We sell toys to high-street and online retailers and have no radio-controlled car for next season. We want one that stands up as a robot and folds back into a car, for children of six and over.

1. Volume: 200,000 a year.
2. Control: our existing 2.4 GHz handset, supplied separately. It commands forward, back, left and right, and one button changes the shape. The toy must turn on the spot in both shapes.
3. The change takes at most 5 s either way, untouched by hand. Arms and head must appear with it. Either shape holds with the power off.
4. Standing: 230 to 300 mm high, at most 270 mm wide and 220 mm deep. As a car: at most 330 x 150 x 100 mm, to suit the carton.
5. Mass with cells: at most 850 g.
6. Speed: at least 0.5 m/s on smooth indoor floors.
7. Supply: AA cells, 4.5 V, for half an hour of mixed play.
8. Standing, it takes 30 N pushed back on the chest, 30 N down on one shoulder, and 7 N up on one arm when a child lifts it that way.
9. If a child holds or forces the body during the change, it gives way unharmed. An arm that meets a finger presses with no more than 2 N.
10. It survives a fall from 1 m onto a hard floor, on any side.
11. Working headlamps, sound, and a response to a hand held in front.
12. EN 71 and EN 62115. The cells are reached only with a tool, and the screws stay with their cover.
13. The maker is a plastic toy moulder with hand assembly lines. Its moulds can have side slides but no lifters, and its assembly stations have screwdrivers, soldering irons, cement and small hand presses.

# The design

## What the brief asks of the machine

The toy must drive in both shapes, so some wheels never leave the floor. I keep the car's tail on the ground as the robot's base, with cells, board and motors in it. Only light shells rise.

The hardest cases are:
- **Lifting.** Chest and arms weigh about 122 g and travel on a 152 mm radius. Column and cabin add about 152 g at half that. Torque = 0.122 × 9.81 × 0.152 + 0.152 × 9.81 × 0.076 = 0.30 N·m.
- **A hand on the chest.** With the base held, 30 N × 152 mm = 4.6 N·m at the foot, fifteen times the lifting torque. Free on the floor, the toy tips first.

## Layout choices

| Choice | Option | At the brief's limits | Result |
|---|---|---|---|
| Keeping the chest level | Second motor at the neck | About 35 g more at 150 mm adds 0.05 N·m, and motor leads cross the pivots | Loses |
| | Car floor and roof as two parallel links | Two more pins, no motor | Chosen |
| Steering | Steered front wheels | They leave the floor when it stands, and can't spin it on the spot | Loses |
| | Two driven rear wheels and a castor | Works in both shapes | Chosen |
| Holding a shape | Spur gears only | Only motor and gear friction hold the body with the power off | Loses |
| | Worm stage | Can hold unpowered, if its friction is enough | Chosen |
| Swinging an arm out | One hinge per fender | The wheel turns 71° with it | Loses |
| | Two parallel bars | The wheel stays parallel to the car | Chosen |

The links are 152 mm between pivots and turn 100°. Using the whole 330 mm of car length would allow about 189 mm, but the robot would then stand about 303 mm high.

## Lift drive and the child who holds it

A 130 motor drives a worm (1:30) and spur stages of 10:44, 10:32 and 12:26: 30 × 4.4 × 3.2 × 2.17 = 915:1. At half its stall torque it gives 2.2 mN·m × 915 × 1/3 efficiency = 0.67 N·m, rated at 0.6 against the 0.30 needed. The worm's thread rises at a slope of 0.5/6 = 0.083, so it holds while friction stays above about 0.08.

A locked worm has a price. If a hand's 4.6 N·m reached the last gear (13 mm pitch radius), its teeth would see 350 N and break. So the 44-tooth wheel drives through six ramped dogs, held by a spring of about 26 N. I estimate slip at 0.7 N·m when the motor drives and 0.9 when a hand forces it. Both depend on grease. Dry, it may hold to about 2 N·m.

At a hand's 0.9 N·m the last gear's teeth carry 0.9/0.013 = 69 N, or 69/(6 × 1 × 0.35) = 33 MPa before shock. At the dry clutch's 2 N·m it is 73 MPa. The last two stages therefore use glass-filled nylon and PBT, whose margin for shock at the dry slip is still to be worked out.

Upright, two spurs on the column land on the gearbox at up to 20 mm from the pivot. They, not the gears, take a rearward push on the chest: at least 4.6/0.020 = 230 N between them.

## Arms and head without motors

The column turns against the chest, and a 12 mm crank on each side uses this to push a slider 15.6 mm. The slider swings the arm through a preloaded spring: 25 N·mm / 64 mm = 0.4 N at the fender before it gives. Held through its whole swing, an arm presses with about 1 N at the fender.

Head and hatch are fixed to the cabin. Its turn against the chest brings them up.

## Wheels and castor

Each rear wheel has its own 130 motor and three 12:36 stages, 27:1. At 1.45 mN·m and 8,100 rpm a wheel turns at 300 rpm with 1.45 × 27 × 0.75 = 29 mN·m. On 44 mm tyres that is 0.69 m/s and 2.7 N of push from the pair. Rolling at 5% of the weight needs about 0.4 N.

The front tyres hang 4.5 mm clear of the floor in the car, so they don't fight the steering. The castor has 7 mm of trail and turns on a greased 3.8 mm collar to keep its friction small. Its 11 mm wheel suits smooth floors, not carpet.

## Materials and processes at 200,000 a year

| Pieces | Material | Process | What it asks of the shape |
|---|---|---|---|
| Shells, frames, gear cases, rims, trim | ABS | Injection moulding | 2 mm main walls, draft, slides for cross holes |
| Lenses | PC | Injection moulding | Open from behind |
| Tyres | TPE | Injection moulding | Shallow grooves that strip from the mould |
| Arm bars, sliders, castor fork, some gears | POM | Injection moulding | Straight pull, but a side pin for the fork's cross hole |
| Castor wheel, the gears that mesh with POM | PA6 | Injection moulding | Unlike materials in each wheel-drive mesh |
| Clutch pinion, last lift gear | PA6-GF30 | Injection moulding | Gates clear of running faces |
| Lift idler | PBT-GF30 | Injection moulding | Gate sunk in the hub's end |
| Pins and axles | C10C steel | Cold heading | Plain diameters, knurled where pressed |
| Arm and clutch springs | Spring steel | Coiling | – |
| Board | FR4 | Etched, machine-placed | One board, two screws |

With no lifters, the switch's hooks are formed through windows in the floor, and the gearbox's cabin ears through a window in its top.

## Bought parts and wiring

I buy three 130 motors, the worm, LEDs, infrared pair, speaker, switches, contacts, straight pins, nuts, the two door screws and 44 tapping screws. Three AA cells give the 4.5 V.

All motor leads stay in the base. One 1.6 mm five-core cable serves the lamps and hand sensor. It crosses the lift pivot on its axis, outside the gearbox, so it bends there instead of being pulled. Only the three like motors share a plug type.

## Building it and getting back in

1. Contacts, nuts, switch, speaker and board go into the chassis. The wheel trains drop in from above under one cover.
2. The closed lift gearbox is screwed on top.
3. Column and chest are built on the bench and pinned to the gearbox. Castor, foot deck and skirts follow.
4. The cabin is pinned at both ends and the tail slides on.
5. Wheels and fenders go on, then cells and door.

Four screws free the tail and bare the board. The battery door's two waisted screws stay in it.

## Check against the brief

| Need | Verdict |
|---|---|
| 1, 13. Volume, maker | Maker met: straight-pull moulds with slides; screws, press fits, snaps and cement. Mould cavities and line time for 200,000 a year aren't worked out yet |
| 2. Control, turning on the spot | Layout allows it. Castor friction is to be tested. The board's radio must match your handset's code, which I need from you |
| 3. Change in 5 s | To be tested. 84° takes 2.1 s, then the motor creeps the last 16° onto its stop |
| 3. Holds unpowered | To be tested with greased gears |
| 4. Standing size | Met: 266 high (230 to 300), 241 wide (270 at most), 192 deep (220 at most) |
| 4. Car size | Met: about 293 x 135 x 90 mm, within 330 x 150 x 100 |
| 5. Mass | Met as drawn: 750 g, estimated, of 850. The parts still to be drawn may add 100 g at most |
| 6. Speed | Met: 0.69 m/s at rated load, against 0.5. With the cells down to 3 V, rolling takes 0.22 mN·m a motor, and (8,000 − 600)/27 = 274 rpm still gives 0.63 m/s |
| 7. Half an hour | To be tested. Both wheel motors at rated load draw 0.9 A |
| 8. 30 N on the chest | Missed for a held load. I estimate that column back and lift case pass ABS's long-term 21 MPa at 19 to 28 N. Their weakest sections must become up to 30/19 = 1.6 times as strong, at some cost in mass |
| 8. 30 N on a shoulder | To be tested. The cabin carries about 30 × 36/30 = 36 N |
| 8. 7 N on an arm | To be tested |
| 9. Gives way | Arm: about 1 N at the fender, but above 2 N on a bar close to the chest, so missed there. A guard must keep fingers off each bar's inner 1 × 64/2 = 32 mm. The folded wheel fills that room, so the guard has to move aside for it, and is still to be worked out. Clutch to be tested, greased and worn |
| 10. Fall from 1 m | I expect a miss on a front wheel. Other sides to be tested, and at risk |
| 11. Lamps, sound, hand | Fitted. Sensor range to be tested |
| 12. Standards | To be tested. Tool access and captive screws are met: two cross-recess screws hold the door, and their 2.5 mm threads can't drop through its 2.1 mm holes |

The fall is the weakest point. It brings 0.75 × 9.81 × 1 = 7.4 J, and I estimate that the chest frame yields at about 16 N on a front wheel. To take it all there, the arm would have to give by 7.4/16 = 0.46 m, which it can't. Stiffer arms would raise the force of the blow, so each arm must instead snap off the chest, bars and all, above the 7 N of a lift and below 16 N, and press back on by hand. That joint is to be worked out and tried on first samples, and a hard snatch may free it too. An arm pulled far past its outer place on the car also brings its spring close to the wire's limit, so the chest frame needs a stop that catches the bar first.

I haven't yet drawn the stronger column back and lift case, the finger guards, the bar stops or the snap-off arms in the model below. All four hold up its release.

design.py (build123d, millimetres) builds the pieces and their assembly, and ends with product, the parts list, where each made piece names the folder of its shop programs. Its other words: bodies: what moves as one, the first standing still; joins: how the copies of a body hold; joints: a tree, each at 0 in the pose drawn; stops: copies that meet at the end of a range; loops: pins that close a linkage; couples: gears, screws, belts and cables; followers: pushed along until they touch; rolls: how it runs on the floor; springs: their two ends; cables: drawn only; order: each copy with the way it comes from, and how far; show: about six seconds of the product at work; along: threaded on before the wire is fixed; yearly: how many are made in a year; spec: the ratings, loads, sizes and flows of such a product; drives: what moves each axis; tools: tool points with their payload. Part 1 of 3:

FILE: design.py
"""A radio-controlled toy car that stands up as a robot, drawn standing.

It faces -y and its left arm is at +x. The tail is the base. The floor (column) and the roof (cabin) are the long
links of a parallelogram that carries the hood (chest). Body panels are drawn where they stand on the toy, as a car's
are; wheels, gears, pins and bought parts lie about their own axes.
"""
import math
from functools import cache
from itertools import combinations

from build123d import *


# ---- Mouldings and screws
WALL = 2.0
DRAFT, RIB_DRAFT, ROUND_DRAFT = 1.0, 0.6, 0.9
SHUT_OFF = 3.5  # the lean of an edge along which the halves of a mould shut on each other
CORNER, THIN_CORNER, RIB_ROOT = WALL / 2, 0.8, WALL / 4  # inside radii: between full walls, between those of the gearboxes, and at a rib's root
BOSS, SLIM_BOSS, PILOT, CLEAR = 5.5, 5.2, 2.1, 2.9  # for 2.6 mm tapping screws
SMALL_BOSS, SMALL_PILOT, SMALL_CLEAR = 4.6, 1.7, 2.4  # for 2.2 mm tapping screws
PLAY, CLOSE_PLAY = 0.2, 0.15  # on the diameter: a running bore over its pin, and that of a gear or an arm bar
GRIP = 0.04  # a pressed bore under its pin; each such pin is knurled, and the knurl stands about 0.1 a side proud
PIVOT, BAR_PIN, GEAR_PIN = 3.0, 2.5, 2.0

# ---- The lifting parallelogram, as (y, z)
LIFT = 100  # degrees from robot to car
FOOT = (0, 50)  # column on base
NECK = (4, 202)  # chest on column
COWL = (35, 225)  # cabin on chest
HEEL = (COWL[0] - NECK[0] + FOOT[0], COWL[1] - NECK[1] + FOOT[1])  # cabin on base
EAR_X = (16.5, 20.5)  # the outer ears of the three long pivots
EAR_R = 4.5

# ---- Arms, as (x, y) on the left side
UPPER_ROOT, LOWER_ROOT = (38.5, 26), (36, 39)  # bar pivots in the chest
UPPER_TIP = (101, 39)
LOWER_TIP = (UPPER_TIP[0] + LOWER_ROOT[0] - UPPER_ROOT[0], UPPER_TIP[1] + LOWER_ROOT[1] - UPPER_ROOT[1])
UPPER_Z, LOWER_Z, BAR_HIGH, BAR_HUB = 213.5, 203.5, 4, 7.5
BAR_ROOT, BAR_WIDE = 5.2, 3.6  # width at the chest and at the fender
BAR_LONG = math.dist(UPPER_ROOT, UPPER_TIP)
BAR_OUT = math.degrees(math.atan2(UPPER_TIP[1] - UPPER_ROOT[1], UPPER_TIP[0] - UPPER_ROOT[0]))
SWING = 71.4  # degrees from arms out to fenders shut
SHUT = tuple(BAR_LONG * (f(math.radians(BAR_OUT + SWING)) - f(math.radians(BAR_OUT))) for f in (math.cos, math.sin))  # how far a fender moves
CRANK, CRANK_LEAN = 12, 82  # the column's crank pin: radius, and degrees back from upright
CRANK_PIN = (NECK[0] + CRANK * math.sin(math.radians(CRANK_LEAN)), NECK[1] + CRANK * math.cos(math.radians(CRANK_LEAN)))
STROKE = CRANK_PIN[0] - NECK[0] - CRANK * math.sin(math.radians(CRANK_LEAN - LIFT))
SLIDER_X, SLIDER_Z = (27.7, 31.1), (199.2, 217.4)
# Each slider drives its arm through a centring spring, whose two legs pinch the slider's peg and a post on the upper bar. An arm that is
# held or pushed gives way at 0.4 N, and loads its drive with 1.2 N at most. The peg runs 5 degrees past shut, so the spring holds the fender on its stops.
PEG, PEG_AT = 3, (sum(SLIDER_X) / 2, 37.2)
PEG_ANGLE = math.degrees(math.atan2(PEG_AT[1] - UPPER_ROOT[1], PEG_AT[0] - UPPER_ROOT[0]))
COIL_WIRE, COIL_R, COIL_TURNS, COIL_PITCH, COIL_LEG, COIL_PRELOAD = 0.8, 3.5, 7, 0.82, 15.3, 55  # the last in degrees
COIL_Z = UPPER_Z - 0.6 - COIL_TURNS * COIL_PITCH  # its lower leg
POST_RELIEF = [(7, -2.5), (5.7, -5), (5.6, -8), (7, -8)]  # (radius, z) from the bar's root: the post's foot passes the lying column's corner
LEG_OFFSET = (PEG + COIL_WIRE) / 2
LEG_REACH = -STROKE * math.cos(math.radians(PEG_ANGLE + SWING)) / math.sin(math.radians(SWING))  # the point of the peg that turns just as far as the bar
CRANK_FACE = SLIDER_X[0] - 0.25  # the end of the boss round the crank pin
FRONT_AXLE = (-10, 201)  # (y, z): as a car, the front tyres clear the floor with all play taken up, and so don't fight the steering
FRONT_TYRE_X, COVER_FACE = 101.5, 98
COVER_SCREWS = [(22.5, 191), (22.5, 207)]  # (y, z), wheel cover to door
BLOCK_SCREWS = [(38, 203), (52, 216)]  # (y, z), arm block to door
COVER_SEAT, BLOCK_SEAT = 107.5, 106.3  # x under those screws' heads

# ---- Wheels
TYRE_R, TYRE_WIDE, RIM_R, SPOKES, TREADS = 22, 14, 17.6, 8, 48
TYRE_STRETCH = 0.5  # the tyre's bore lies this far under the rim's radius; it is drawn unstretched
RIM_HUB = (4.8, 12)  # the bore in the hub, from the inner face
AXLE = (68, TYRE_R)  # (y, z)
REAR_TYRE_X = 42
AXLE_END = REAR_TYRE_X + RIM_HUB[1] - 0.2
CASTOR_Y, TRAIL, ROLLER_R, CASTOR_TURN = -66, 7, 5.5, -135
CASTOR_BOSS = (14, 23.5)
KINGPIN, KINGPIN_LONG, KINGPIN_THREAD = 2.6, 9.8, (2, 4.5)  # the castor screw's plain shoulder, and its thread
THRUST_COLLAR = (3.8, 0.5)  # greased: under the car's 4.3 N the castor swings at 0.45 N sideways, and the rear tyres give 0.65

# ---- Chassis
FLOOR = (8.5, 11)
BAY_Y, CELL_PITCH, CELL_Z, BAY_TOP = -7, 15, 16.4, 25.7  # three IEC R6 (AA) cells
CONTACT_X = 27
CONTACT_SLOTS = [(-1, -CELL_PITCH, 12), (1, -CELL_PITCH / 2, 27), (-1, CELL_PITCH / 2, 27), (1, CELL_PITCH, 12)]  # side, y in the bay, width
CONTACT_BARB = (2.4, 1.2, 0.7)  # lanced in each plate's back: width, tip below the plate's centre, and how far it stands out
DOOR_SCREW, DECK_SCREW, SKIRT_SCREW = (33.5, -13), (8, -38), (46.8, -36.3)
DOOR_THREAD, DOOR_SCREW_LONG, DOOR_WAIST = 2.5, 8, (1.8, 5)
NUT, NUT_SEAT = (5, 2), 11.6  # ISO 4032 M2.5, for the battery door's screws: across flats and height
SHELL_SCREWS, SHELL_POST = [(49, 26), (36, 100)], 50
SWITCH_AT, SPEAKER_Y = (34.4, 2), 58
SWITCH_BODY, SWITCH_HIGH, SWITCH_PINS, KNOB, KNOB_TRAVEL = (6.7, 12.8), 6.4, 4.7, 3.9, 2.2  # an SS-12D10 slide switch
BOARD_Y, BOARD_Z, BOARD_SIZE, BOARD_HOLE = 96.5, 15, (60, 29), (26.5, 0)
# JST sockets in one row along the board's rear edge. Only the three motors, which are alike, share a plug
SOCKET_Y, SOCKET_PITCH = 10, {"ZH": 1.5, "PH": 2, "EH": 2.5}
SOCKETS = {"speaker": (26.2, 2, "ZH"), "left motor": (19.8, 2, "PH"), "battery": (12, 2, "EH"), "lift motor": (4.2, 2, "PH"), "right motor": (-2.9, 2, "PH"),
           "end switches": (-11, 3, "PH"), "nose": (-22.1, 5, "PH")}  # x, poles, series

# ---- Wheel drives: three stages of 12 : 36, 27 : 1 in all
DRIVE_MODULE, DRIVE_PINION, DRIVE_WHEEL = 0.5, 12, 36
DRIVE_PITCH = DRIVE_MODULE * (DRIVE_PINION + DRIVE_WHEEL) / 2
SECOND_Y, FIRST_Y, MOTOR_Y = (AXLE[0] - k * DRIVE_PITCH for k in (1, 2, 3))
MOTOR_FACE = 29  # a 130 motor reaches 28.6 behind its face, with the end of its shaft
FIRST_STEP, SECOND_STEP = 11.1, 5.2  # where pinion and wheel meet on the two compound gears
TUB_X, TUB_Y = (17, 20, 37.5, 40.3), (22, 80.5)
GEAR_X = TUB_X[1] + 0.4
GEAR_LONG = TUB_X[2] - 0.4 - GEAR_X
LID = (32.4, 34.2)
CASE_SCREWS = [(18.5, 19.7), (17, 75)]

LIFT_STAGES = [(1.0, 12, 26), (0.8, 10, 32), (0.5, 10, 44)]  # module, pinion, wheel; from the column back
LIFT_ANGLES = [2, -8, 26]  # each line of centres, degrees above level
WORM_MODULE, WORM_D, WORM_TEETH, WORM_LONG = 0.5, 6, 30, 10
SHAFTS = [FOOT]
for (m, a, b), angle in zip(LIFT_STAGES, LIFT_ANGLES):
    SHAFTS.append((SHAFTS[-1][0] + m * (a + b) / 2 * math.cos(math.radians(angle)), SHAFTS[-1][1] + m * (a + b) / 2 * math.sin(math.radians(angle))))
_, IDLER, CLUTCH, WORM_WHEEL = SHAFTS
WORM_Z = WORM_WHEEL[1] - (WORM_D + WORM_MODULE * WORM_TEETH) / 2
LIFT_MOTOR_FACE = 57
CASE_X, CASE_TOP, CASE_BACK = (11.5, 13.5), 66.5, 85
LOOM, LOOM_Z, LOOM_CLIPS = 1.6, 40, (8, 30, 62)  # the nose cable, and its clips along the outside of the right half
CASE_BOLTS = [(41, 63.3), (61.2, 57)]
END_SWITCH_Z, END_SWITCH_X, LOBE, END_TRAVEL = 56, 17.5, 7.7, 1.2
SHIFT, BACKLASH = 0.25, 0.16  # of the module: pinions are shifted out and wheels in

# ---- Column
COLUMN_Y = (-4, 1, 6)  # face, split, back
COLUMN = [(14, 63), (14, 77), (12.5, 83.5, 1.2), (31, 83.5), (31, 61), (38.7, 61), (38.7, 101), (36, 120), (28.5, 147), (30, 166), (32.4, 181), (12.7, 181), (12.7, 163)]
COLUMN_SCREWS = [(9.5, 72), (25, 126), (14, 152)]  # (x, z)
COLUMN_SEAT = -3.2
SPUR_X, SPUR_TIP = (10, 13), 20  # the two spurs that land on the gearbox and stop the column upright
ARMOUR_PEG = (6, 160)
SHIN_FACE = -10.7
SHIN_DIMPLE, SHIN_DIMPLE_X = (-4.2, 94), 37.4  # (y, z) in the flank of each shin, and its floor
SHIN_PEGS = [(34.85, 70), (34.85, 95)]

# ---- Chest
FRAME_Z, SPLITTER_Z, HOOD_RIM = (196, 199), (185, 187), 193
CHEST_SCREWS, CHEST_SEAT = [(7.5, -8.4), (47, 8.5)], 194.3
LUG_FOOT = 212.9  # the cabin lugs' lower edge
ARCH = (39.8, 201, 30)  # y, z, radius
LAMP = [(22.5, 210.4, 1.5), (58, 213.8, 2), (58, 220.8, 2), (22.5, 217.2, 1.5)]  # (x, z)
LAMP_AT = (40, 4.3, 215.4)  # the back of the LED's flange
EYE_AT = (23, -6.2, 200.3)  # the same for the hand sensor's emitter and receiver
GRILLE = [(9.6, 187.2), (13.4, 199, 24), (13, 215.3, 11.5)]
GRILLE_BACK = -16.6
GRILLE_SCREWS, GRILLE_SEAT = (192.5, 204.8), -10.6  # z of the two screws from behind, and y under their heads
MESH_FOOT = ((28.6, -9.6), (36.6, -7.3))  # the intake wall's line behind each side mesh
MESH_Z, MESH_KEY = SPLITTER_Z[1] + 2.6, (1, 3.6, 2, 8)  # its lower edge, and the key on its back

# ---- Cabin
HEAD_AT, HEAD_R, HEAD_SCREW_Z = (19.5, 238.8), 10.3, 241
HEAD_PEG, HEAD_PEG_Z = 2.4, 233.3  # clocks the head on the cabin
LINER_SCREWS, LINER_SEAT = [(32.5, 143), (32.5, 118)], 45.5
ENGINE_SCREW, LINER_FACE = (20, 98), 30
WING_POST = (39, 102)

# ---- Control nets of the flowing panels: ribs of (x, y, z), each from the centre line out, but the door's from the bottom up
HOOD_NET = [
    [(0, -18.5, 184), (13, -17.5, 184), (26, -11.5, 184), (38, -8.5, 184), (49, -4.5, 184), (58.8, 0.5, 184), (63.2, 6, 184), (63.9, 12, 184)],
    [(0, -18, 203), (13, -17, 203), (26, -11, 203), (38, -8, 203), (49, -3.5, 203), (58.5, 1.5, 203), (62.7, 8, 200), (63.8, 15, 187)],
    [(0, -17.5, 216), (13, -15.5, 214), (26, -8, 214), (38, -5, 215), (49, -0.5, 216), (59, 4.5, 217), (62.4, 12, 210), (63.8, 20, 188)],
    [(0, -11, 222), (13, -9, 221), (26, -3.5, 220), (38, 0, 222), (48, 3, 226), (58.5, 8, 226), (62.4, 17, 217), (63.8, 25, 188)],
    [(0, 0, 225.5), (13, 1, 224.5), (26, 6, 224), (37, 11, 227), (47, 14, 233.5), (58, 17, 232), (62.4, 24, 224), (63.6, 31, 188)],
    [(0, 22, 228), (13, 22, 227.5), (26, 25, 227), (37, 28, 231), (47, 30, 237.3), (58, 32, 236.5), (62, 35, 228), (63.2, 40, 188)],
    [(0, 50, 229), (13, 50, 229), (26, 50, 229), (37, 50, 233), (47, 50, 237.3), (58, 50, 236.5), (61.6, 50, 228), (62.4, 52, 188)],
    [(0, 72, 229), (13, 72, 229), (26, 72, 229), (37, 72, 233), (47, 72, 236.5), (58, 72, 235), (61.6, 72, 227), (62.4, 72, 188)],
]
TAIL_NET = [
    [(0, -44, 73), (16, -44, 73), (32, -44, 74), (43, -44, 74), (54, -44, 66), (58, -44, 50), (58.8, -44, 30), (59.4, -44, 6)],
    [(0, 0, 72), (16, 0, 72), (32, 0, 73), (43, 0, 73.5), (54, 0, 67), (58.5, 0, 52), (59.4, 0, 30), (60, 0, 6)],
    [(0, 35, 71), (16, 35, 70.5), (32, 35, 69.5), (43, 35, 69), (54, 35, 65), (59, 35, 53), (59.8, 35, 30), (60.4, 35, 6)],
    [(0, 66, 71), (16, 66, 70), (32, 66, 69), (43, 66, 69), (54, 66, 66), (59.5, 66, 55), (60.2, 66, 32), (60.8, 66, 6)],
    [(0, 94, 67), (15, 94, 66), (31, 94, 65), (42, 93, 65), (52, 92, 62), (57.5, 90, 51), (58.8, 89, 30), (59.6, 88, 6)],
    [(0, 113, 61), (15, 113, 61), (30, 112, 60), (41, 110, 59), (49, 106, 56), (54.5, 101, 46), (57, 98, 28), (58, 96, 6)],
    [(0, 115.5, 40), (15, 115.5, 40), (30, 115, 40), (42, 113, 39), (50, 108.5, 36), (54, 104.5, 30), (56, 102, 18), (57, 100, 4)],
    [(0, 117, 0), (15, 117, 0), (30, 116.5, 0), (42, 114.5, 0), (50, 110, 0), (54, 106.5, 0), (55.5, 104.5, 0), (56.3, 103.3, 0)],
]
CABIN_NET = [[(x, y, z) for x, y in zip((0, 14, 28, 40, 46.6, 47.6, 48.2), ys)] for z, ys in (
    (253, (38.4, 38.3, 37.5, 35, 33, 29, 24)), (232, (44, 43.8, 42.5, 40, 37, 31, 24)), (205, (54, 53.8, 52.5, 51, 49.5, 38, 24)),
    (175, (62, 61.7, 60, 57, 53, 40, 24)), (140, (60.5, 60, 59, 57.5, 55, 40, 24)), (106, (53.5, 53.5, 53, 52.5, 51, 38, 24)))]
ENGINE_NET = [[(x, y, z) for x, y in zip((0, 12, 26, 37, 41.5, 42.5), ys)] for z, ys in (
    (114, (55, 54.7, 53.5, 51, 44, 26)), (100, (50.5, 50, 48.5, 46, 40, 26)), (86, (44.5, 44, 42.5, 40.5, 36, 26)), (72, (38.5, 38, 37, 35.5, 33, 26)))]
DOOR_NET = [[(x, y, z + rise * (z > 215)) for x, z in zip(xs, (180, 195, 208, 220, 229, 232.5))] for y, rise, xs in (
    (-10, -0.5, (117, 117, 117, 116, 111, 100)), (22, 1.5, (116.5, 116, 116, 116, 111, 100)),
    (54, 4, (115.5, 114.5, 115.5, 116, 111, 100)), (86, 6.5, (115, 114, 115, 115, 110, 100)))]


# ======== Sketches and features. An outline is a list of corners (u, v) or (u, v, radius), seen along an axis:
# along x it is (y, z), along y (x, z), along z (x, y).
def spot(axis, u, v, w):
    return Vector(*{"x": (w, u, v), "y": (u, w, v), "z": (u, v, w)}[axis])


def rect(u0, u1, v0, v1, r=0):
    return [(u0, v0, r), (u1, v0, r), (u1, v1, r), (u0, v1, r)]


def square(u, v, wide, high, r=0):
    return rect(u - wide / 2, u + wide / 2, v - high / 2, v + high / 2, r)


def sym(half):
    """An outline or a set of points with its mirror image in x."""
    return list(half) + [(-p[0], *p[1:]) for p in reversed(half) if p[0]]


def both(*solids):
    return [s for solid in solids for s in (solid, solid.mirror(Plane.YZ))]


def polar(centre, r, degrees):
    return (centre[0] + r * math.cos(math.radians(degrees)), centre[1] + r * math.sin(math.radians(degrees)))


def hexagon(centre, flats):
    return [polar(centre, flats / math.sqrt(3), a) for a in range(30, 390, 60)]


def corners(outline):
    """Each corner with its radius and the directions that lead in and out."""
    points = [Vector(p[0], p[1]) for p in outline]
    for k, p in enumerate(points):
        yield p, (*outline[k], 0)[2], (p - points[k - 1]).normalized(), (points[(k + 1) % len(points)] - p).normalized()


def inset(outline, d):
    hand = math.copysign(1, sum(a[0] * b[1] - a[1] * b[0] for a, b in zip(outline, outline[1:] + outline[:1])))
    out = []
    for p, r, a, b in corners(outline):
        q = p + Vector(-a.Y - b.Y, a.X + b.X) * (hand * d / (1 + a.dot(b)))
        out.append((q.X, q.Y, r and max(r - d * math.copysign(1, hand * a.cross(b).Z), 0.1)))
    return out


def around(*circles):
    """The outline of a band laid anticlockwise round circles (u, v, radius)."""
    normal = lambda a, b: math.degrees(math.atan2(b[1] - a[1], b[0] - a[0]) - math.acos((a[2] - b[2]) / math.dist(a[:2], b[:2])))
    out = []
    for k, c in enumerate(circles):
        start = normal(circles[k - 1], c)
        turn = (normal(c, circles[(k + 1) % len(circles)]) - start) % 360
        out += [(*polar(c, c[2] / math.cos(math.radians(turn / 4)), start + turn * f), c[2]) for f in (0.25, 0.75)] if c[2] else [c]
    return out


def sketch(axis, outline, level):
    runs = []
    for p, r, a, b in corners(outline):
        turn = math.radians(a.get_angle(b))
        t = r * math.tan(turn / 2)
        run = [p - a * t, p + (b - a).normalized() * (r / math.cos(turn / 2) - r), p + b * t] if r else [p]
        runs.append([spot(axis, q.X, q.Y, level) for q in run])
    edges = []
    for run, after in zip(runs, runs[1:] + runs[:1]):
        if len(run) == 3:
            edges.append(Edge.make_three_point_arc(*run))
        if (run[-1] - after[0]).length > 1e-5:
            edges.append(Edge.make_line(run[-1], after[0]))
    return Wire(edges)


def lofted(axis, *levels):
    """A ruled loft through (outline, level) pairs."""
    return Solid.make_loft([sketch(axis, outline, level) for outline, level in levels], ruled=True)


def prism(axis, outline, a, b, draft=DRAFT):
    """The outline at a, extruded to b, narrowing by the draft."""
    if not draft:
        return Solid.extrude(Face(sketch(axis, outline, a)), spot(axis, 0, 0, b - a))
    return lofted(axis, (outline, a), (inset(outline, abs(b - a) * math.tan(math.radians(draft))), b))


def peg(axis, at, d, a, b, draft=ROUND_DRAFT):
    """A round of diameter d at a, narrowing toward b by the draft."""
    plane = Plane(spot(axis, *at, a), z_dir=spot(axis, 0, 0, b - a))
    if not draft:
        return Solid.make_cylinder(d / 2, abs(b - a), plane)
    return Solid.make_cone(d / 2, d / 2 - abs(b - a) * math.tan(math.radians(draft)), abs(b - a), plane)


def boss(axis, at, tip, root, d=BOSS):
    return peg(axis, at, d, tip, root, -ROUND_DRAFT)


def bore(axis, at, d, a, b):
    return peg(axis, at, d, a, b, 0)


def mouth(axis, at, d, a, b, lead=0.3, draft=0):
    """A bore from a to b with a lead-in at a."""
    way = math.copysign(1, b - a)
    return peg(axis, at, d, a - way * 0.1, b, draft) + peg(axis, at, d + 2 * lead + 0.2, a - way * 0.1, a + way * (lead + 0.15), 45)


def pilot(axis, at, a, b, d=PILOT):
    """The tapered hole of a tapping screw, which has its size 3 deep."""
    return mouth(axis, at, d + 0.1, a, b, draft=ROUND_DRAFT)


def journal(d, start, land, end):
    """A running bore about z: true between the two levels of its land, and widening from there to both ends."""
    return bore("z", O, d, *land).fuse(*[peg("z", O, d, a, b, -ROUND_DRAFT) for a, b in zip(land, (start - 1, end + 1))])


def slab(profile, x0, x1, pull, base, draft=DRAFT):
    """A side profile between x0 and x1, its flanks leaning in from the level base along the pull (y or z)."""
    along, across = ([p[k] for p in profile] for k in ((0, 1) if pull == "y" else (1, 0)))
    far = max(along, key=lambda w: abs(w - base))
    way = math.copysign(1, far - base)
    return prism("x", profile, x0 - 1, x1 + 1, 0) & prism(pull, rect(x0, x1, min(across) - 3, max(across) + 3), base - way * 0.01, far + way, draft)


def blade(profile, x0, x1, pull, level, draft=RIB_DRAFT):
    """A side profile between x0 and x1, its flanks leaning in both ways from the level of the parting."""
    across = [p[pull == "y"] for p in profile]
    plan = rect(x0, x1, min(across) - 3, max(across) + 3)
    narrow = inset(plan, 30 * math.tan(math.radians(draft)))
    return prism("x", profile, x0 - 1, x1 + 1, 0) & lofted(pull, (narrow, level - 30), (plan, level), (narrow, level + 30))


def facets(axis, crown, base, flare=0.5):
    """A faceted pad: its crown of points (x, y, z), with flanks that flare out to the level base."""
    flat = sorted({tuple(c for c, name in zip(p, "xyz") if name != axis) for p in crown})
    rim = []
    for chain in (flat, flat[::-1]):
        side = []
        for p in chain:
            while len(side) > 1 and (side[-1][0] - side[-2][0]) * (p[1] - side[-2][1]) - (side[-1][1] - side[-2][1]) * (p[0] - side[-2][0]) < 1e-6:
                side.pop()
            side.append(p)
        rim += side[:-1]
    return ConvexPolyhedron([*crown, *(tuple(spot(axis, u, v, base)) for u, v, _ in inset(rim, -flare))], mode=Mode.PRIVATE).solid()


def cored(solid, toward, wall=WALL):
    """The room inside a convex faceted solid, open through the face that looks that way."""
    planes = [(n := f.normal_at(), n.dot(f.center()) + (0.5 if n.dot(Vector(toward)) > 0.9999 else -wall)) for f in solid.faces()]
    points = set()
    for (a, p), (b, q), (c, r) in combinations(planes, 3):
        if abs(det := a.dot(b.cross(c))) > 1e-6:
            v = (b.cross(c) * p + c.cross(a) * q + a.cross(b) * r) / det
            if all(n.dot(v) < d + 1e-7 for n, d in planes):
                points.add(tuple(round(w, 9) for w in v))
    return ConvexPolyhedron(sorted(points), mode=Mode.PRIVATE).solid()


def eased(room, r):
    """A pocket's shape with all its edges rounded."""
    return room.fillet(r, room.edges())


def rooted(floor, wall, r):
    """A floor with a wall, rib or post on it, and a fillet along its root."""
    joined = floor + wall
    return joined.fillet(r, new_edges(floor, wall, combined=joined))


def nearest(shape, *points):
    """The edge that passes closest to each point."""
    return [shape.edges().sort_by_distance(point)[0] for point in points]


def blend(points, t):
    """The point at t (0 to 1) of the cubic spline that these control points shape."""
    spans = len(points) - 3
    knots = [0] * 3 + list(range(spans + 1)) + [spans] * 3
    k = max(min(int(t * spans), spans - 1), 0)
    d = list(points[k:k + 4])
    for r in (1, 2, 3):
        for j in range(3, r - 1, -1):
            f = (t * spans - knots[j + k]) / (knots[j + k + 4 - r] - knots[j + k])
            d[j] = tuple(p + (q - p) * f for p, q in zip(d[j - 1], d[j]))
    return d[3]


def panel(net, up, depth=0.0, mirrored=True, ribs=25, spots=49):
    """All that lies under the smooth surface of a control net, once that is sunk by depth."""
    rows = [[(-x, y, z) for x, y, z in rib[:0:-1]] + rib for rib in net] if mirrored else net
    point = lambda s, t: Vector(blend([blend(row, t) for row in rows], s))
    normal = lambda s, t: (point(s + 1e-3, t) - point(s - 1e-3, t)).cross(point(s, t + 1e-3) - point(s, t - 1e-3)).normalized()
    sink = math.copysign(1, normal(0.5, 0.5).dot(Vector(up))) * depth
    grid = [[point(s := i / (ribs - 1), t := j / (spots - 1)) - normal(s, t) * sink for j in range(spots)] for i in range(ribs)]
    return Solid.extrude(Face.make_surface_from_array_of_points(grid, tol=0.02, min_deg=3), Vector(up) * -100)


def teeth(module, count, phase, z0, z1, shift=0.0):
    """An involute spur gear of 20 degrees about z, with a tooth at the angle phase."""
    pitch = module * count / 2
    base, root, tip = pitch * math.cos(math.radians(20)), pitch + module * (shift - 1.25), pitch + module * (shift + 1)
    involute = lambda r: math.tan(a := math.acos(min(base / r, 1))) - a
    half = lambda r: math.degrees(module * (math.pi / 2 + 2 * shift * math.tan(math.radians(20)) - BACKLASH / 2) / 2 / pitch + involute(pitch) - involute(r))
    low = max(base, root)
    edges = []
    for k in range(count):
        at = lambda r, side, step=0: Vector(*polar((0, 0), r, phase + (k + step) * 360 / count + side * half(r)), z0)
        for side in (-1, 1):
            edges.append(Edge.make_three_point_arc(at(low, side), at((low + tip) / 2, side), at(tip, side)))
            if root < low:
                edges.append(Edge.make_line(at(root, side), at(low, side)))
        edges += [Edge.make_line(at(tip, -1), at(tip, 1)), Edge.make_line(at(root, 1), at(root, -1, 1))]
    return Solid.extrude(Face(Wire(edges)), (0, 0, z1 - z0))


def pinion(module, count, toward, z0, z1):
    return teeth(module, count, toward, z0, z1, SHIFT)


def wheel(module, count, toward, z0, z1, shift=-SHIFT):
    return teeth(module, count, toward + 180 / count, z0, z1, shift)


def turned(profile):
    """A profile of (radius, z) or (radius, z, corner radius), revolved about z."""
    return Solid.revolve(Face(sketch("y", profile, 0)), 360, Axis.Z)


def fill(*solids):
    add(list(solids))


def cut(*solids):
    add(list(solids), mode=Mode.SUBTRACT)


def trim(solid):
    add(solid, mode=Mode.INTERSECT)


O = (0, 0)


# ======== Base
def drive_walls(floor, root):
    """The walls of a wheel gearbox, from the level floor to the axle's height, with their bearing notches. They stand on a pad that reaches to the level root."""
    (x0, x1, x2, x3), (y0, y1), z = TUB_X, TUB_Y, AXLE[1]
    rib = lambda a, b, wall, tip: [(a, wall, CORNER + 0.1), (a, tip, RIB_ROOT), (b, tip, RIB_ROOT), (b, wall, CORNER + 0.1)]
    nose = rib(MOTOR_FACE + 0.2, MOTOR_FACE + 1.6, y0 + WALL, MOTOR_Y + 6.5)  # carries the motor's nose
    keeper = rib(GEAR_X + 6.4, GEAR_X + 5, y1 - WALL, AXLE[0] + 2.5)  # keeps the axle gear in
    plan = rect(x1, x2, y0 + WALL, y1 - WALL, CORNER + 0.1)
    room = prism("z", [plan[0], *nose, *plan[1:3], *keeper, plan[3]], z, floor, RIB_DRAFT)
    walls = rooted(prism("z", rect(x0 - 2, x3 + 2, y0 - 2, y1 + 2), floor, root, 0), prism("z", rect(x0, x3, y0, y1, 2), z, (floor + root) / 2, -RIB_DRAFT), THIN_CORNER)
    walls -= room.fillet(THIN_CORNER, room.faces().sort_by_distance((x1 + 2, SECOND_Y, floor))[0].edges())
    cradle = bore("x", (MOTOR_Y, z), 20.2, x0 - 3, x2) & prism("z", square(x0, MOTOR_Y, 2 * (nose[0][0] - x0), 15.3), z, root, RIB_DRAFT)  # for a 130 motor
    notches = [cradle, bore("x", (MOTOR_Y, z), 6.1, x1 + 2, x2 - 2), bore("x", AXLE, PIVOT + PLAY, x0 - 1, x3 + 1)]
    notches += [bore("x", (y, z), GEAR_PIN + 0.05, x0 + 1.6, x3 - 1.4) for y in (FIRST_Y, SECOND_Y)]
    notches += [bore("x", (MOTOR_Y, z), 3, x2 - 1, x3 - 1.4)]  # clears the motor's shaft
    return walls - notches


SILL_X, SILL_Z = 60, 13.5


def barb_windows():
    """The notches in the bay's wall, on whose sills the contacts' barbs catch."""
    wide, tip, _ = CONTACT_BARB
    return [prism("z", square(side * (CONTACT_X + 2.4), BAY_Y + y, 3, wide + 0.4), CELL_Z - tip - 0.1, BAY_TOP + 1, -SHUT_OFF) for side, y, _ in CONTACT_SLOTS]


HOOK_WIDE, HOOK_Z = 5.2, FLOOR[1] + SWITCH_HIGH + 0.05  # at its root, and under its barb


def at_switch_ends(profile):
    """A profile of (distance out from the switch's end, z) at each end of the switch, as wide as a hook."""
    x, y = SWITCH_AT
    return [slab([(y + k * (SWITCH_BODY[1] / 2 + d), z) for d, z in profile], x - HOOK_WIDE / 2, x + HOOK_WIDE / 2, "z", FLOOR[0] - 1, SHUT_OFF) for k in (-1, 1)]


def hook_windows():
    """The holes in the floor through which the mould forms the switch's hooks."""
    return at_switch_ends([(-1.65, FLOOR[0] - 1), (0.18, FLOOR[0] - 1), (0.08, HOOK_Z), (-1, HOOK_Z)])


def make_chassis():
    z0, z1 = FLOOR
    outline = [(30, -43), (39, -41.6), (53, -41.8), (SILL_X, -39.5), (SILL_X + 0.5, 39, 2), (40.8, 42, 2), (40.8, 104, 3), (33, 112.5, 3)]
    with BuildPart() as chassis:
        # The floor with all that stands on it, each with a fillet at its root
        floor = prism("z", rect(-70, 70, -50, 120), z0, z1, 0)
        fill(rooted(floor, prism("z", square(0, BAY_Y, 59.8, 48.8, 1), z1 - 1, BAY_TOP, RIB_DRAFT), THIN_CORNER))  # battery bay
        fill(*both(drive_walls(z1, z1 - 0.5)))
        standing = [
            *[(boss("z", at, SHELL_POST, z1 - 1, 8.2), CORNER) for at in SHELL_SCREWS],  # posts for the rear shell's screws
            (prism("z", square(MOTOR_FACE - 26, MOTOR_Y, 1.6, 14), AXLE[1], z1 - 1, -RIB_DRAFT), RIB_ROOT),  # saddle for the motor's end cap
            (prism("z", rect(37.7, 40.2, TUB_Y[1] + 2, 97.2), z1 - 1, 48, RIB_DRAFT), THIN_CORNER),  # wheel well
            (prism("z", [(36.4, 103.5), (38.2, 103.3), (33.4, 111.4), (31.6, 111.4)], z1 - 1, 23, RIB_DRAFT), RIB_ROOT)]  # screens the board
        for wall, r in standing:
            fill(*both(rooted(floor, wall, r)))
        trim(prism("z", sym(outline), z0, z1 + CORNER) + prism("z", rect(-70, 70, -50, 120), z1 + CORNER, SHELL_POST, 0))
        blade_section = [(SILL_X - 1, z0), (SILL_X + 0.6, z0), (67, SILL_Z - 0.7), (67, SILL_Z + 1), (SILL_X + 0.2, SILL_Z + 1), (SILL_X + 0.1, z1), (SILL_X - 1, z1)]
        fill(*both(prism("y", blade_section, -41, -15, 0) & prism("z", [(58, -39), (67.2, -39, 1), (61.6, -20), (58, -20)], z0 - 1, SILL_Z + 2, 0)))  # sill blades
        # The bay's room, with ribs between the cells and T-slots for the contact plates
        room = prism("z", square(0, BAY_Y, 52.2, 45.4), z0 - 1, BAY_TOP - WALL, RIB_DRAFT)
        cut(room.fillet(CORNER, room.edges().filter_by(Axis.X).group_by(Axis.Z)[-1]))
        for k in (-1, 1):
            fill(prism("z", square(0, BAY_Y + k * CELL_PITCH / 2, 40, 1.4), BAY_TOP - 1, CELL_Z + 3.4))
            fillet(chassis.edges(Select.NEW), RIB_ROOT)
        for side, y, wide in CONTACT_SLOTS:
            cut(prism("z", square(side * (CONTACT_X + 0.45), BAY_Y + y, 1.3, wide + 0.45), z0 - 1, CELL_Z + 6.1, RIB_DRAFT))
            cut(prism("z", square(side * (CONTACT_X - 0.8), BAY_Y + y, 2.4, wide - 2.4), z0 - 1, CELL_Z + 6.1, RIB_DRAFT))
            if wide < CELL_PITCH:
                cut(prism("z", square(side * (CONTACT_X + 0.4), BAY_Y + y, 1.3, 3.4), CELL_Z, BAY_TOP + 1, RIB_DRAFT))
        cut(*barb_windows())
        fill(*both(boss("z", DOOR_SCREW, NUT_SEAT + NUT[1] + 0.6, z1 - 1, 8.4)))
        cut(*both(prism("z", hexagon(DOOR_SCREW, NUT[0] - GRIP), NUT_SEAT, 16, 0), mouth("z", DOOR_SCREW, CLEAR, z0, 16)))
        cut(*both(prism("z", hexagon(DOOR_SCREW, NUT[0] - GRIP), NUT_SEAT + NUT[1] + 0.1, 15, -30)))
        # The motors' seats and the gearboxes' bosses
        cut(bore("x", (MOTOR_Y, AXLE[1]), 10.1, -6, 6))
        cut(*both(*[prism("z", square(x, MOTOR_Y, 1.8, 14, 0.8), z0 - 1, z1 + 1, -DRAFT) for x in (7, 10.5, 14)]))  # let air in under the motors
        for at in CASE_SCREWS:
            fill(*both(boss("z", at, LID[0], z1 - 1)))
            cut(*both(pilot("z", at, LID[0], LID[0] - 10), peg("z", at, 3.2, z0 - 1, LID[0] - 12)))
        for at in SHELL_SCREWS:  # the posts are hollow
            cut(*both(boss("z", at, SHELL_POST - 2, z0 - 1, 5.4), bore("z", at, CLEAR, z0, SHELL_POST + 1)))
        # Speaker seat with sound holes, switch pocket with two hooks, and board posts
        fill(bore("z", (0, SPEAKER_Y), 31.4, z1 - 1, z1 + 2.5) - bore("z", (0, SPEAKER_Y), 28.2, z1, z1 + 3))
        cut(*[bore("z", polar((0, SPEAKER_Y), r, a), 2.5, z0 - 1, z1 + 1) for r, step in ((4.5, 90), (9.5, 45)) for a in range(0, 360, step)])
        switch = square(*SWITCH_AT, *SWITCH_BODY)
        fill(prism("z", square(*SWITCH_AT, SWITCH_BODY[0] + 2.8, SWITCH_BODY[1] - 3.6), z1 - 1, z1 + 2.8) - prism("z", inset(switch, -0.08), z1, z1 + 3, 0))
        fill(*at_switch_ends([(0, z1 - 1), (1.55, z1 - 1), (1.2, HOOK_Z + 1.4), (0.3, HOOK_Z + 1.4), (-0.45, HOOK_Z + 0.3), (-0.5, HOOK_Z), (0, HOOK_Z)]))
        cut(*hook_windows())
        cut(prism("z", square(*SWITCH_AT, KNOB + 0.6, KNOB + KNOB_TRAVEL + 0.6), z0 - 1, z1 + 1, 0))
        fill(*both(boss("z", (BOARD_HOLE[0], BOARD_Y + BOARD_HOLE[1]), BOARD_Z, z1 - 1, SMALL_BOSS)))
        cut(*both(pilot("z", (BOARD_HOLE[0], BOARD_Y + BOARD_HOLE[1]), BOARD_Z, z0 - 1, SMALL_PILOT)))
        fill(*[boss("z", (x, BOARD_Y + y), BOARD_Z, z1 - 1, 2.4) for x in (-12, 12) for y in (-13.5, 13.5)])
        cut(*both(*[bore("z", at, CLEAR, z0 - 1, z1 + 1) for at in (DECK_SCREW, SKIRT_SCREW)]))
        fill(*both(prism("z", rect(43, 52.6, 4, 5.5), z1 - 1, z1 + 2.5)))  # locates the skirt
        fill(*[prism("z", rect(x - 0.9, x + 0.9, 76, 111), z0 + 1, z0 - 4) for x in (-24, -8, 8, 24)])  # diffuser fins
        fillet(chassis.edges(Select.NEW), RIB_ROOT)
    return chassis.part


def make_battery_door():
    x, y = DOOR_SCREW
    with BuildPart() as door:
        fill(prism("z", sym([(30, BAY_Y - 24.5, 2), (30, y - 4), (x + 4, y - 4, 3.5), (x + 4, y + 4, 3.5), (30, y + 4), (30, BAY_Y + 24.5, 2)]), FLOOR[0], FLOOR[0] - WALL))
        fill(*[prism("z", square(0, BAY_Y + k * CELL_PITCH / 2, 51.4, 1.4), FLOOR[0] - 1, FLOOR[0] + 2.5) for k in (-1, 1)])
        fill(*[prism("z", square(0, BAY_Y + k * 21.8, 40, 1.3), FLOOR[0] - 1, FLOOR[0] + 1.5) for k in (-1, 1)])
        cut(*both(bore("z", DOOR_SCREW, DOOR_THREAD - 0.4, 0, FLOOR[1])))  # narrower than the screws' thread, which keeps them in the door
    return door.part


def make_drive_cover():
    outline = sym([(22.5, 15.2, 2), (25.5, TUB_Y[0] - 0.4), (TUB_X[3] + 0.4, TUB_Y[0] - 0.4, 2), (TUB_X[3] + 0.4, TUB_Y[1] + 0.4, 2)])
    lid = prism("z", inset(outline, -3), *LID, 0)
    with BuildPart() as cover:
        fill(rooted(lid, prism("z", rect(-TUB_X[0] - 2.5, TUB_X[0] + 2.5, TUB_Y[1] - 2.2, TUB_Y[1] + 0.3), LID[0] + 0.5, AXLE[1] + 0.2, RIB_DRAFT), THIN_CORNER))  # carries the lift gearbox's rear end; the leads pass under it
        fill(*both(drive_walls(LID[0], LID[0] + 0.5)))
        cut(*both(*[prism("z", square(*at, 9, BOSS + 0.9), AXLE[1] - 1, LID[0], RIB_DRAFT) for at in CASE_SCREWS]))  # room for the chassis's bosses
        trim(prism("z", outline, *LID) + prism("z", outline, LID[0], AXLE[1], 0))
        fill(*both(prism("z", rect(TUB_X[3] - 2.2, TUB_X[3] + 0.2, 36, TUB_Y[1] - 2), LID[1] - 1, 58, RIB_DRAFT)))  # wheel wells
        fillet(nearest(cover, *sym([(TUB_X[3] - 2.2, SECOND_Y, LID[1])])), CORNER)
        cut(*both(*[bore("z", at, CLEAR, LID[0] - 1, LID[1] + 1) for at in CASE_SCREWS]))
        cut(*both(*[prism("z", square(x, MOTOR_Y, 2.2, 12, 1), LID[0] - 0.1, LID[1] + 1, 0) for x in (15.2, 22, 25.8)]))  # let the motors' heat out beside the lift gearbox
    return cover.part


DECK_RIM = [(-90, 0), (-90, 7), (-43.4, 7), (-43.2, FLOOR[1]), (-32.2, FLOOR[1]), (-31.6, BAY_TOP), (-27, BAY_TOP), (-26, 29.5), (10, 29.5), (10, 0)]


def deck_block(crown, x0, x1, base, flare):
    """A block of the deck under a crown of (y, z), and the round-cornered room in it."""
    side = [(crown[0][0] - flare, base - WALL - 1), *crown, (crown[-1][0] + flare, base - WALL - 1)]
    room = slab(inset(side, WALL), x0 - flare + WALL, x1 + flare - WALL, "z", base - 1, 1.2)
    return facets("z", [(x, y, z) for x in (x0, x1) for y, z in crown], base, flare), eased(room, CORNER)


def castor_room():
    """The gap between the toes, in which the castor swings."""
    return prism("z", rect(-13.6, 13.6, -100, -51.4), 0, CASTOR_BOSS[0], SHUT_OFF)


def make_foot_deck():
    down, low = (0, 0, -1), 5
    ramp, in_ramp = deck_block([(-44.6, 17.5), (-34, 28), (-20, 38.3), (-13, 38.6)], -29.5, 29.5, low, 0.7)
    foot, in_foot = deck_block([(-35, 27), (-27.5, 42.5), (-21, 46), (-3.5, 46)], 16.3, 29, low, 0.8)
    ankle, in_ankle = deck_block([(-21.5, 45), (-18, 55), (-10, 57), (-4, 57)], 16.6, 28.6, low, 0.9)
    nose, in_nose = deck_block([(-55.5, 24.5), (-49, 28.5), (-41, 30.5), (-33, 30.5)], -11, 11, low, 0.6)
    toe = facets("z", [(17.3, -74.5, 12.5), (24.7, -74.5, 12.5), (18.5, -71, 15), (23.5, -71, 15), (17.5, -57, 17), (24.5, -57, 17), (16, -54, 14), (26.5, -54, 14)], low, 0.7)
    instep = facets("z", [(15.5, -58, 16), (27.3, -58, 16), (17, -52, 19), (26, -52, 19), (14, -40, 21), (29, -40, 21)], low, 0.6)
    with BuildPart() as deck:
        fill(ramp, nose, *both(foot, ankle, toe, instep))
        fill(*both(facets("z", [(x, y, z) for x in (17, 28.2) for y, z in ((-10.5, 58), (-9, 59.3), (-4.6, 59.3))], 55, 0.2)))  # ankle caps
        for top, tip, inner, outer, wide in (((-29.5, 43), (-37.6, 27), 14.6, 27.2, 4.4), ((-20, 54.5), (-23.3, 46.3), 16.8, 27.6, 3.4)):  # the V trims
            mid = (inner + outer) / 2
            for x0, x1 in ((inner, mid - wide - 0.2), (outer - wide, mid + 0.2)):
                fill(*both(facets("z", [(x0, *top), (x0 + wide, *top), (x0, top[0] + 3, top[1]), (x0 + wide, top[0] + 3, top[1]), (x1, *tip), (x1 + wide, *tip)], tip[1] - 6, 0.4)))
                if wide > 4:  # the larger ones are fluted
                    ends = [(x0 + wide / 2 + (x1 - x0) * t + k * half, top[0] + (tip[0] - top[0]) * t) for t, k, half in ((0.1, -1, 0.9), (0.1, 1, 0.9), (0.65, 1, 0.5), (0.65, -1, 0.5))]
                    cut(*both(prism("z", ends, top[1], tip[1], RIB_DRAFT) & prism("x", [(top[0] + 0.6, top[1]), (tip[0] + 0.6, tip[1]), (tip[0], top[1])], 0, 40, 0)))
        fill(*[facets("z", sym([(15, y, z), (15, y + 1.2, z + 0.5)]), z - 2.2, 1.2) for y, z in ((-30, 32.3), (-26.5, 34.9), (-23, 37.5))])  # treads
        fill(*both(facets("z", [(x, y, z) for x in (6.3, 9) for y, z in ((-54.5, 26), (-51, 29.5), (-46, 31.7), (-41, 32.5), (-38, 31))], 23, 0.2)))  # nose hoops
        fill(*[facets("z", sym([(5.6, y, z), (5.6, y + 0.8, z + 0.3)]), z - 2.5, 0.2) for y, z in ((-54.3, 26), (-52, 27.4), (-49.7, 28.8))])
        fill(*both(facets("z", [(19.5, -55, 18.5), (23.5, -55, 18.5), (18.5, -44, 21.8), (24.5, -44, 21.8)], 16.5, 0.5)))
        fill(*both(facets("z", [(20, -70.5, 15.5), (22, -70.5, 15.5), (19.6, -59, 17.2), (22.4, -59, 17.2)], 14.5, 0.3)))  # toe ribs
        for edge in ([(28, -56.5, 13.5), (28.7, -51, 17), (29.5, -45, 18)], [(28.7, -56, 9.5), (29.9, -46, 13)]):  # the two steps in each instep's flank
            fill(*both(facets("z", [(x - e, y, z) for x, y, z in edge for e in (0, 2)], low, 0.25)))
        cut(in_ramp, in_nose, *both(in_foot, in_ankle, cored(toe, down), cored(instep, down)))
        fill(*both(boss("z", DECK_SCREW, FLOOR[1], 29.5, SLIM_BOSS)))
        cut(*both(pilot("z", DECK_SCREW, FLOOR[1], 27)))
        cut(prism("x", DECK_RIM, -40, 40, 0), castor_room())
        # Castor boss on its two webs
        fill(prism("z", hexagon((0, CASTOR_Y), 9.6), *CASTOR_BOSS))
        fill(*both(prism("z", [(2.5, CASTOR_Y + 2), (4.5, CASTOR_Y + 2), (8, -55), (6, -55)], CASTOR_BOSS[0], 21.5)))
        cut(mouth("z", (0, CASTOR_Y), KINGPIN + PLAY, CASTOR_BOSS[1], CASTOR_BOSS[0] - 1))
    return deck.part


FORK_BRIDGE = (CASTOR_BOSS[0] - THRUST_COLLAR[1] - WALL, CASTOR_BOSS[0] - THRUST_COLLAR[1])
FORK_TAIL = TRAIL + 3.3


def make_castor_fork():
    low, top = FORK_BRIDGE
    with BuildPart() as fork:
        fill(prism("z", sym([(2.4, -3.4, 1.5), (6.3, 0, 0.5), (6.3, FORK_TAIL, 0.5)]), low, top))
        fill(*both(slab(around((0.4, low, 0), (TRAIL, ROLLER_R, 2.8), (FORK_TAIL - 0.3, low, 0)), 3.8, 6.1, "z", low)))
        fill(peg("z", O, THRUST_COLLAR[0], top, CASTOR_BOSS[0]), peg("z", O, 5, low, low - 2.1))
        cut(peg("z", O, 0.8 * KINGPIN_THREAD[0], CASTOR_BOSS[0] + 0.1, low - 3), bore("x", (TRAIL, ROLLER_R), GEAR_PIN - GRIP, -8, 8))
    return fork.part


def make_castor_wheel():
    with BuildPart() as roller:
        fill(turned([(1.1, -3.5), (4.2, -3.5), (ROLLER_R - 0.1, -2.6, 1), (ROLLER_R, 0), (ROLLER_R - 0.1, 2.6, 1), (4.2, 3.5), (1.1, 3.5)]))
    return roller.part


SKIRT = [(FLOOR[1], 57.2, -39, 55.5), (22, 56.8, -36, 54.6), (33, 56.2, -33, 53.6), (44, 55.1, -29.6, 52.2), (55, 52.8, -24.6, 50.2), (65.5, 47.6, -16.5, 46.8)]  # z, outer x, front y, scoop x
SKIRT_ROOM = [(-50, 0), (20, 0), (20, 63.2), (-12, 63.2), (-50, 40)]


def bulkhead():
    """The wall behind the legs."""
    return prism("z", rect(14, 42.4, 10.4, 13), FLOOR[1], 65.5, RIB_DRAFT)


def skirt_level(z, outer, front, scoop, wall=0):
    """A section of the skirt: full at the front, scooped in where the rear shell's arc laps it."""
    inner = 40.5 + (z - FLOOR[1]) * 0.02
    rear = 14 - (z - FLOOR[1]) * 0.018
    outline = inset([(inner, front, 2.2), (outer, front + 1, 2.6), (outer, front + 14, 12), (scoop, 3, 12), (scoop, rear), (inner, rear)], wall)
    least = wall and min(CORNER, 0.4 * (scoop - inner - 2 * wall))  # the room's corners are round
    return [(x, y, max(r, least)) for x, y, r in outline], z


def under_bulkhead():
    """The way that it leaves for the leads."""
    return prism("y", [(0, 0), (39.5, 0), (37, LOOM_Z + 2), (0, LOOM_Z + 2)], 0, 20, 0)


@cache
def make_skirt_left():
    smooth = lambda levels, wall=0: Solid.make_loft([sketch("z", *skirt_level(*level, wall)) for level in levels])
    with BuildPart() as skirt:
        fill(smooth(SKIRT))
        fill(facets("z", [(x, y, z) for x in (42.3, 45.5) for y, z in ((-17, 65), (-13, 72.5), (-10.7, 72.5), (-10.4, 65))], 63, 0.2))  # the horn beside the shin
        # The stepped rib down its face
        rib = facets("z", [(42, -38.6, 28), (51, -38.6, 28), (42.3, -36.4, 35), (50.3, -36.4, 35), (42.3, -31, 36), (50.3, -31, 36), (41.8, -41.2, 15), (51.8, -41.2, 15)], FLOOR[1], 0.3)
        fill(rib - (prism("z", rect(44, 49.2, -45, -36), 18.5, 37, -DRAFT) - rib.translate((0, 0.5, 0))))  # with a sunk panel
        fill(facets("z", [(x, y, z) for x in (43.6, 47.2) for y, z in ((-27, 53), (-21.5, 61), (-19, 61))], 50, 0.3))
        fill(facets("z", [(x, y, z) for x in (43, 48.8) for y, z in ((-34, 36), (-30, 50), (-27, 54), (-24, 54))], 30, 0.6))
        fill(facets("z", [(x + e, y, z) for x, y, z in ((40, -31, 13), (40, 10.8, 13), (40.75, -1, 49), (40.75, 10.8, 49)) for e in (0, 1.4)], FLOOR[1], 0.04))  # the crease up its inner face
        cut(smooth([(FLOOR[1] - 0.2, *SKIRT[0][1:]), *SKIRT[1:]], WALL) & prism("x", SKIRT_ROOM, 30, 70, 0))
        fill(bulkhead() - under_bulkhead())
        fill(boss("z", SKIRT_SCREW, FLOOR[1], 30, SLIM_BOSS) & rib.translate((0, 1, 0)))
        cut(pilot("z", SKIRT_SCREW, FLOOR[1], 26))
    return skirt.part


def make_skirt_right():
    return mirror(make_skirt_left(), Plane.YZ)

@cache
def tail(depth=0.0):
    return panel(TAIL_NET, (0, 0, 1), depth)


SIDE_ARC = [(-60, 18), (-37, 19.5), (-2, 37, 26), (5, 62, 14), (-10, 72), (-10, 90), (-60, 90)]
SIDE_INTAKE = [(-6, 21), (33, 21, 1), (34, 35), (5, 37)]
TAIL_RIM = [(-60, -110), (130, -110), (130, FLOOR[1]), (-37, FLOOR[1]), (-35.5, 21), (-60, 21)]
REAR_ARCH = [(39, 0), (42.1, 50, 27), (93.8, 50, 27), (95.5, 22.5), (140, 22.5), (140, 0)]  # its legs lean, as the mould shuts along them
ARCH_LIP = [(37.2, FLOOR[1]), (38, 53, 30), (98, 53, 30), (98.9, FLOOR[1])]
HAUNCH_SEAM = [(50.6, 10), (46.4, 52), (46, 84)]
TAIL_OPENING = sym([(40.6, -60), (40.6, 9), (30, 15, 3), (30, 41, 6)])


def rear_arch():
    return prism("x", REAR_ARCH, 40, 100, 0) & prism("z", rect(40.4, 110, 0, 150), 0, 60, SHUT_OFF)


def make_rear_shell():
    with BuildPart() as shell:
        fill(tail() - prism("x", TAIL_RIM, -70, 70, 0))
        fill(*both(tail(-0.8) & prism("x", inset(SIDE_ARC, -2.2), 41, 70) & prism("z", rect(30, 70, -35, 20), FLOOR[1] + 1, 85, 0)))  # bead round the side arc
        fill(*both(tail(-0.8) & prism("x", ARCH_LIP, 48, 70, RIB_DRAFT)))
        fill(facets("z", sym([(0.6, 44, 72.5), (0.6, 85, 72), (0.6, 100, 66)]), 62, 0.7))  # spine fin
        fill(*both(peg("z", (43.5, 16), 10, 66, 72.2, 8) - peg("z", (43.5, 16), 6.4, 72.3, 71.5, 8)))  # filler caps
        cut(*both(prism("x", SIDE_INTAKE, 50, 70, -DRAFT) - tail(0.7)))
        fill(*both(facets("x", [(60.6, y, z + e) for y, z in ((3.5, 37), (33, 35)) for e in (0, 0.6)], 57.5, 0.8)))  # the blade over each intake
        cut(tail(WALL))
        cut(*both(prism("x", SIDE_ARC, 38, 70, -DRAFT), rear_arch()), prism("z", TAIL_OPENING, 55, 90, 0))
        cut(*both(prism("z", [*HAUNCH_SEAM, *[(x + 0.7, y) for x, y in HAUNCH_SEAM[::-1]]], 60, 75, -DRAFT) - tail(0.5)))
        cut(*both(*[prism("z", [(37, y), (45, y + 1.5), (45, y + 6), (37, y + 4.5)], 55, 80, 0) for y in (50, 58.5, 67, 75.5)]))  # louvres
        cut(*both(bore("z", (40, 38), 4.5, 55, 80)))
        for at in SHELL_SCREWS:
            fill(*both(boss("z", at, SHELL_POST, 72, SLIM_BOSS) & tail(WALL / 2)))
            cut(*both(pilot("z", at, SHELL_POST, 64.5 if at[1] < 50 else 59)))
        cut(*both(prism("z", square(WING_POST[0] + 3.5, WING_POST[1], 2.3, 5.3), 50, 80, 0)))
    return shell.part


WING = [(93, 71), (93, 72.6), (103, 76.8), (112, 81), (112, 79.4), (103, 74.2)]
CAMBER = [(80, 66.8), (93, 71.8), (103, 75.5), (112, 80.2), (125, 87)]  # the wing's middle line


def make_wing():
    x, y = WING_POST[0] + 3.5, WING_POST[1]
    with BuildPart() as wing:
        fill(prism("x", WING, -49.5, 49.5, 0))
        centre = facets("z", sym([(25, 94, 74.4), (25.5, 99, 78.2), (28, 108, 81.8), (28.5, 111.4, 82.4)]), 69, 0.4)  # raised, and hollow beneath
        fill(centre - prism("x", [*CAMBER, (125, 60), (80, 60)], -50, 50, 0))
        cut(cored(centre, (0, 0, -1)))
        fill(*both(slab([(93.4, 69.5), *WING[:4], (111.6, 77.5)], 49, 51, "z", 81, RIB_DRAFT)))  # end plates
        fill(*both(slab([(y - 4.5, 73.5), (y + 4.5, 77.3), (y + 3.5, 58), (y - 3, 58)], x - 1.8, x + 1.8, "z", 77.3) - tail(-0.05)))
        fill(*both(prism("z", square(x, y, 2.25, 5.25), 64, 56.5, RIB_DRAFT)))  # pegs
    return wing.part


# ======== Wheels
def make_rim():
    face, barrel = TYRE_WIDE, TYRE_WIDE - 1.2
    web = barrel - 1.6
    with BuildPart() as rim:
        fill(turned([(RIM_R - 1.7, 0), (RIM_R - 0.15, 0), (RIM_R, barrel), (RIM_R + 0.6, barrel), (RIM_R + 0.5, face), (RIM_R - 0.8, face), (RIM_R - 3.8, face - 1.1), (RIM_R - 3.8, web), (RIM_R - 1.9, web)]))
        fill(peg("z", O, 6.6, web, RIM_HUB[0]), peg("z", O, 6.6, web, face - 0.8, 6))
        spoke = facets("z", [(2, 0, face - 1), (RIM_R - 2, 0, face - 0.1), (2, -1.3, face - 1.9), (2, 1.3, face - 1.9), (RIM_R - 2, -0.6, face - 0.9), (RIM_R - 2, 0.6, face - 0.9)], web, 0.25)
        fill(*[spoke.rotate(Axis.Z, k * 360 / SPOKES) for k in range(SPOKES)])
        cut(mouth("z", O, PIVOT - GRIP, *RIM_HUB))
    return rim.part


def make_tyre():
    wide, mid = TYRE_WIDE, TYRE_WIDE / 2
    with BuildPart() as tyre:
        fill(turned([(RIM_R - TYRE_STRETCH - 0.15, 0), (TYRE_R - 0.15, 0, 1.8), (TYRE_R, mid), (TYRE_R - 0.15, wide, 1.8), (RIM_R + 0.7, wide), (RIM_R + 0.7, wide - 1.2), (RIM_R - TYRE_STRETCH, wide - 1.2)]))
        sipes = [prism("z", rect(TYRE_R - 0.8, TYRE_R + 1, -0.6, 0.6), a, b) for a, b in ((-1, mid - 1), (wide + 1, mid + 1))]
        cut(*[sipe.rotate(Axis.Z, k * 360 / TREADS) for sipe in sipes for k in range(TREADS)])
        cut(*[turned([(TYRE_R + 0.2, z - 0.8), (TYRE_R - 0.28, z - 0.3), (TYRE_R - 0.28, z + 0.3), (TYRE_R + 0.2, z + 0.8)]) for z in (mid - 2.6, mid + 2.6)])  # ring grooves, shallow enough to strip from the mould
    return tyre.part


# ======== Wheel gears, from the gearbox's inner wall outward
def make_motor_pinion():
    with BuildPart() as gear:
        fill(pinion(DRIVE_MODULE, DRIVE_PINION, 0, 0, 5))
        cut(mouth("z", O, 2 - GRIP, 0, 6, 0.2))
    return gear.part


def compound_gear(start, step):
    with BuildPart() as gear:
        fill(pinion(DRIVE_MODULE, DRIVE_PINION, 0, start, step), wheel(DRIVE_MODULE, DRIVE_WHEEL, 0, step, step + 3.2))
        fill(boss("z", O, GEAR_LONG, step + 2.8, 4.2))
        if start:
            fill(boss("z", O, 0, start + 0.5, 4.2))
        cut(journal(GEAR_PIN + CLOSE_PLAY, 0, (start + 0.5, start + 9.5), GEAR_LONG))
    return gear.part


def make_first_gear():
    return compound_gear(SECOND_STEP - 0.3, FIRST_STEP)


def make_second_gear():
    return compound_gear(0, SECOND_STEP)


def make_axle_gear():
    with BuildPart() as gear:
        fill(wheel(DRIVE_MODULE, DRIVE_WHEEL, 0, 1.2, 4.6), bore("z", O, 7, 0, 2))
        cut(mouth("z", O, PIVOT - GRIP, 0, 6))
    return gear.part


# ======== Lift gearbox; the gears' z is the toy's x
CASE_OUTLINE = [(6.3, LID[1]), (CASE_BACK, LID[1]), (CASE_BACK, 53.2, 1), (66, 53.2, 2), (61, CASE_TOP, 6), (6.3, CASE_TOP)]
EAR_ROOT = 13  # the width of the cabin pivot's ear, which is formed through a window in the top wall
EAR_WINDOW, LEAD_SLOT = square(HEEL[0], CASE_TOP, EAR_ROOT, 5.8), square(CASE_BACK - 1.5, WORM_Z, 5, 2.4)
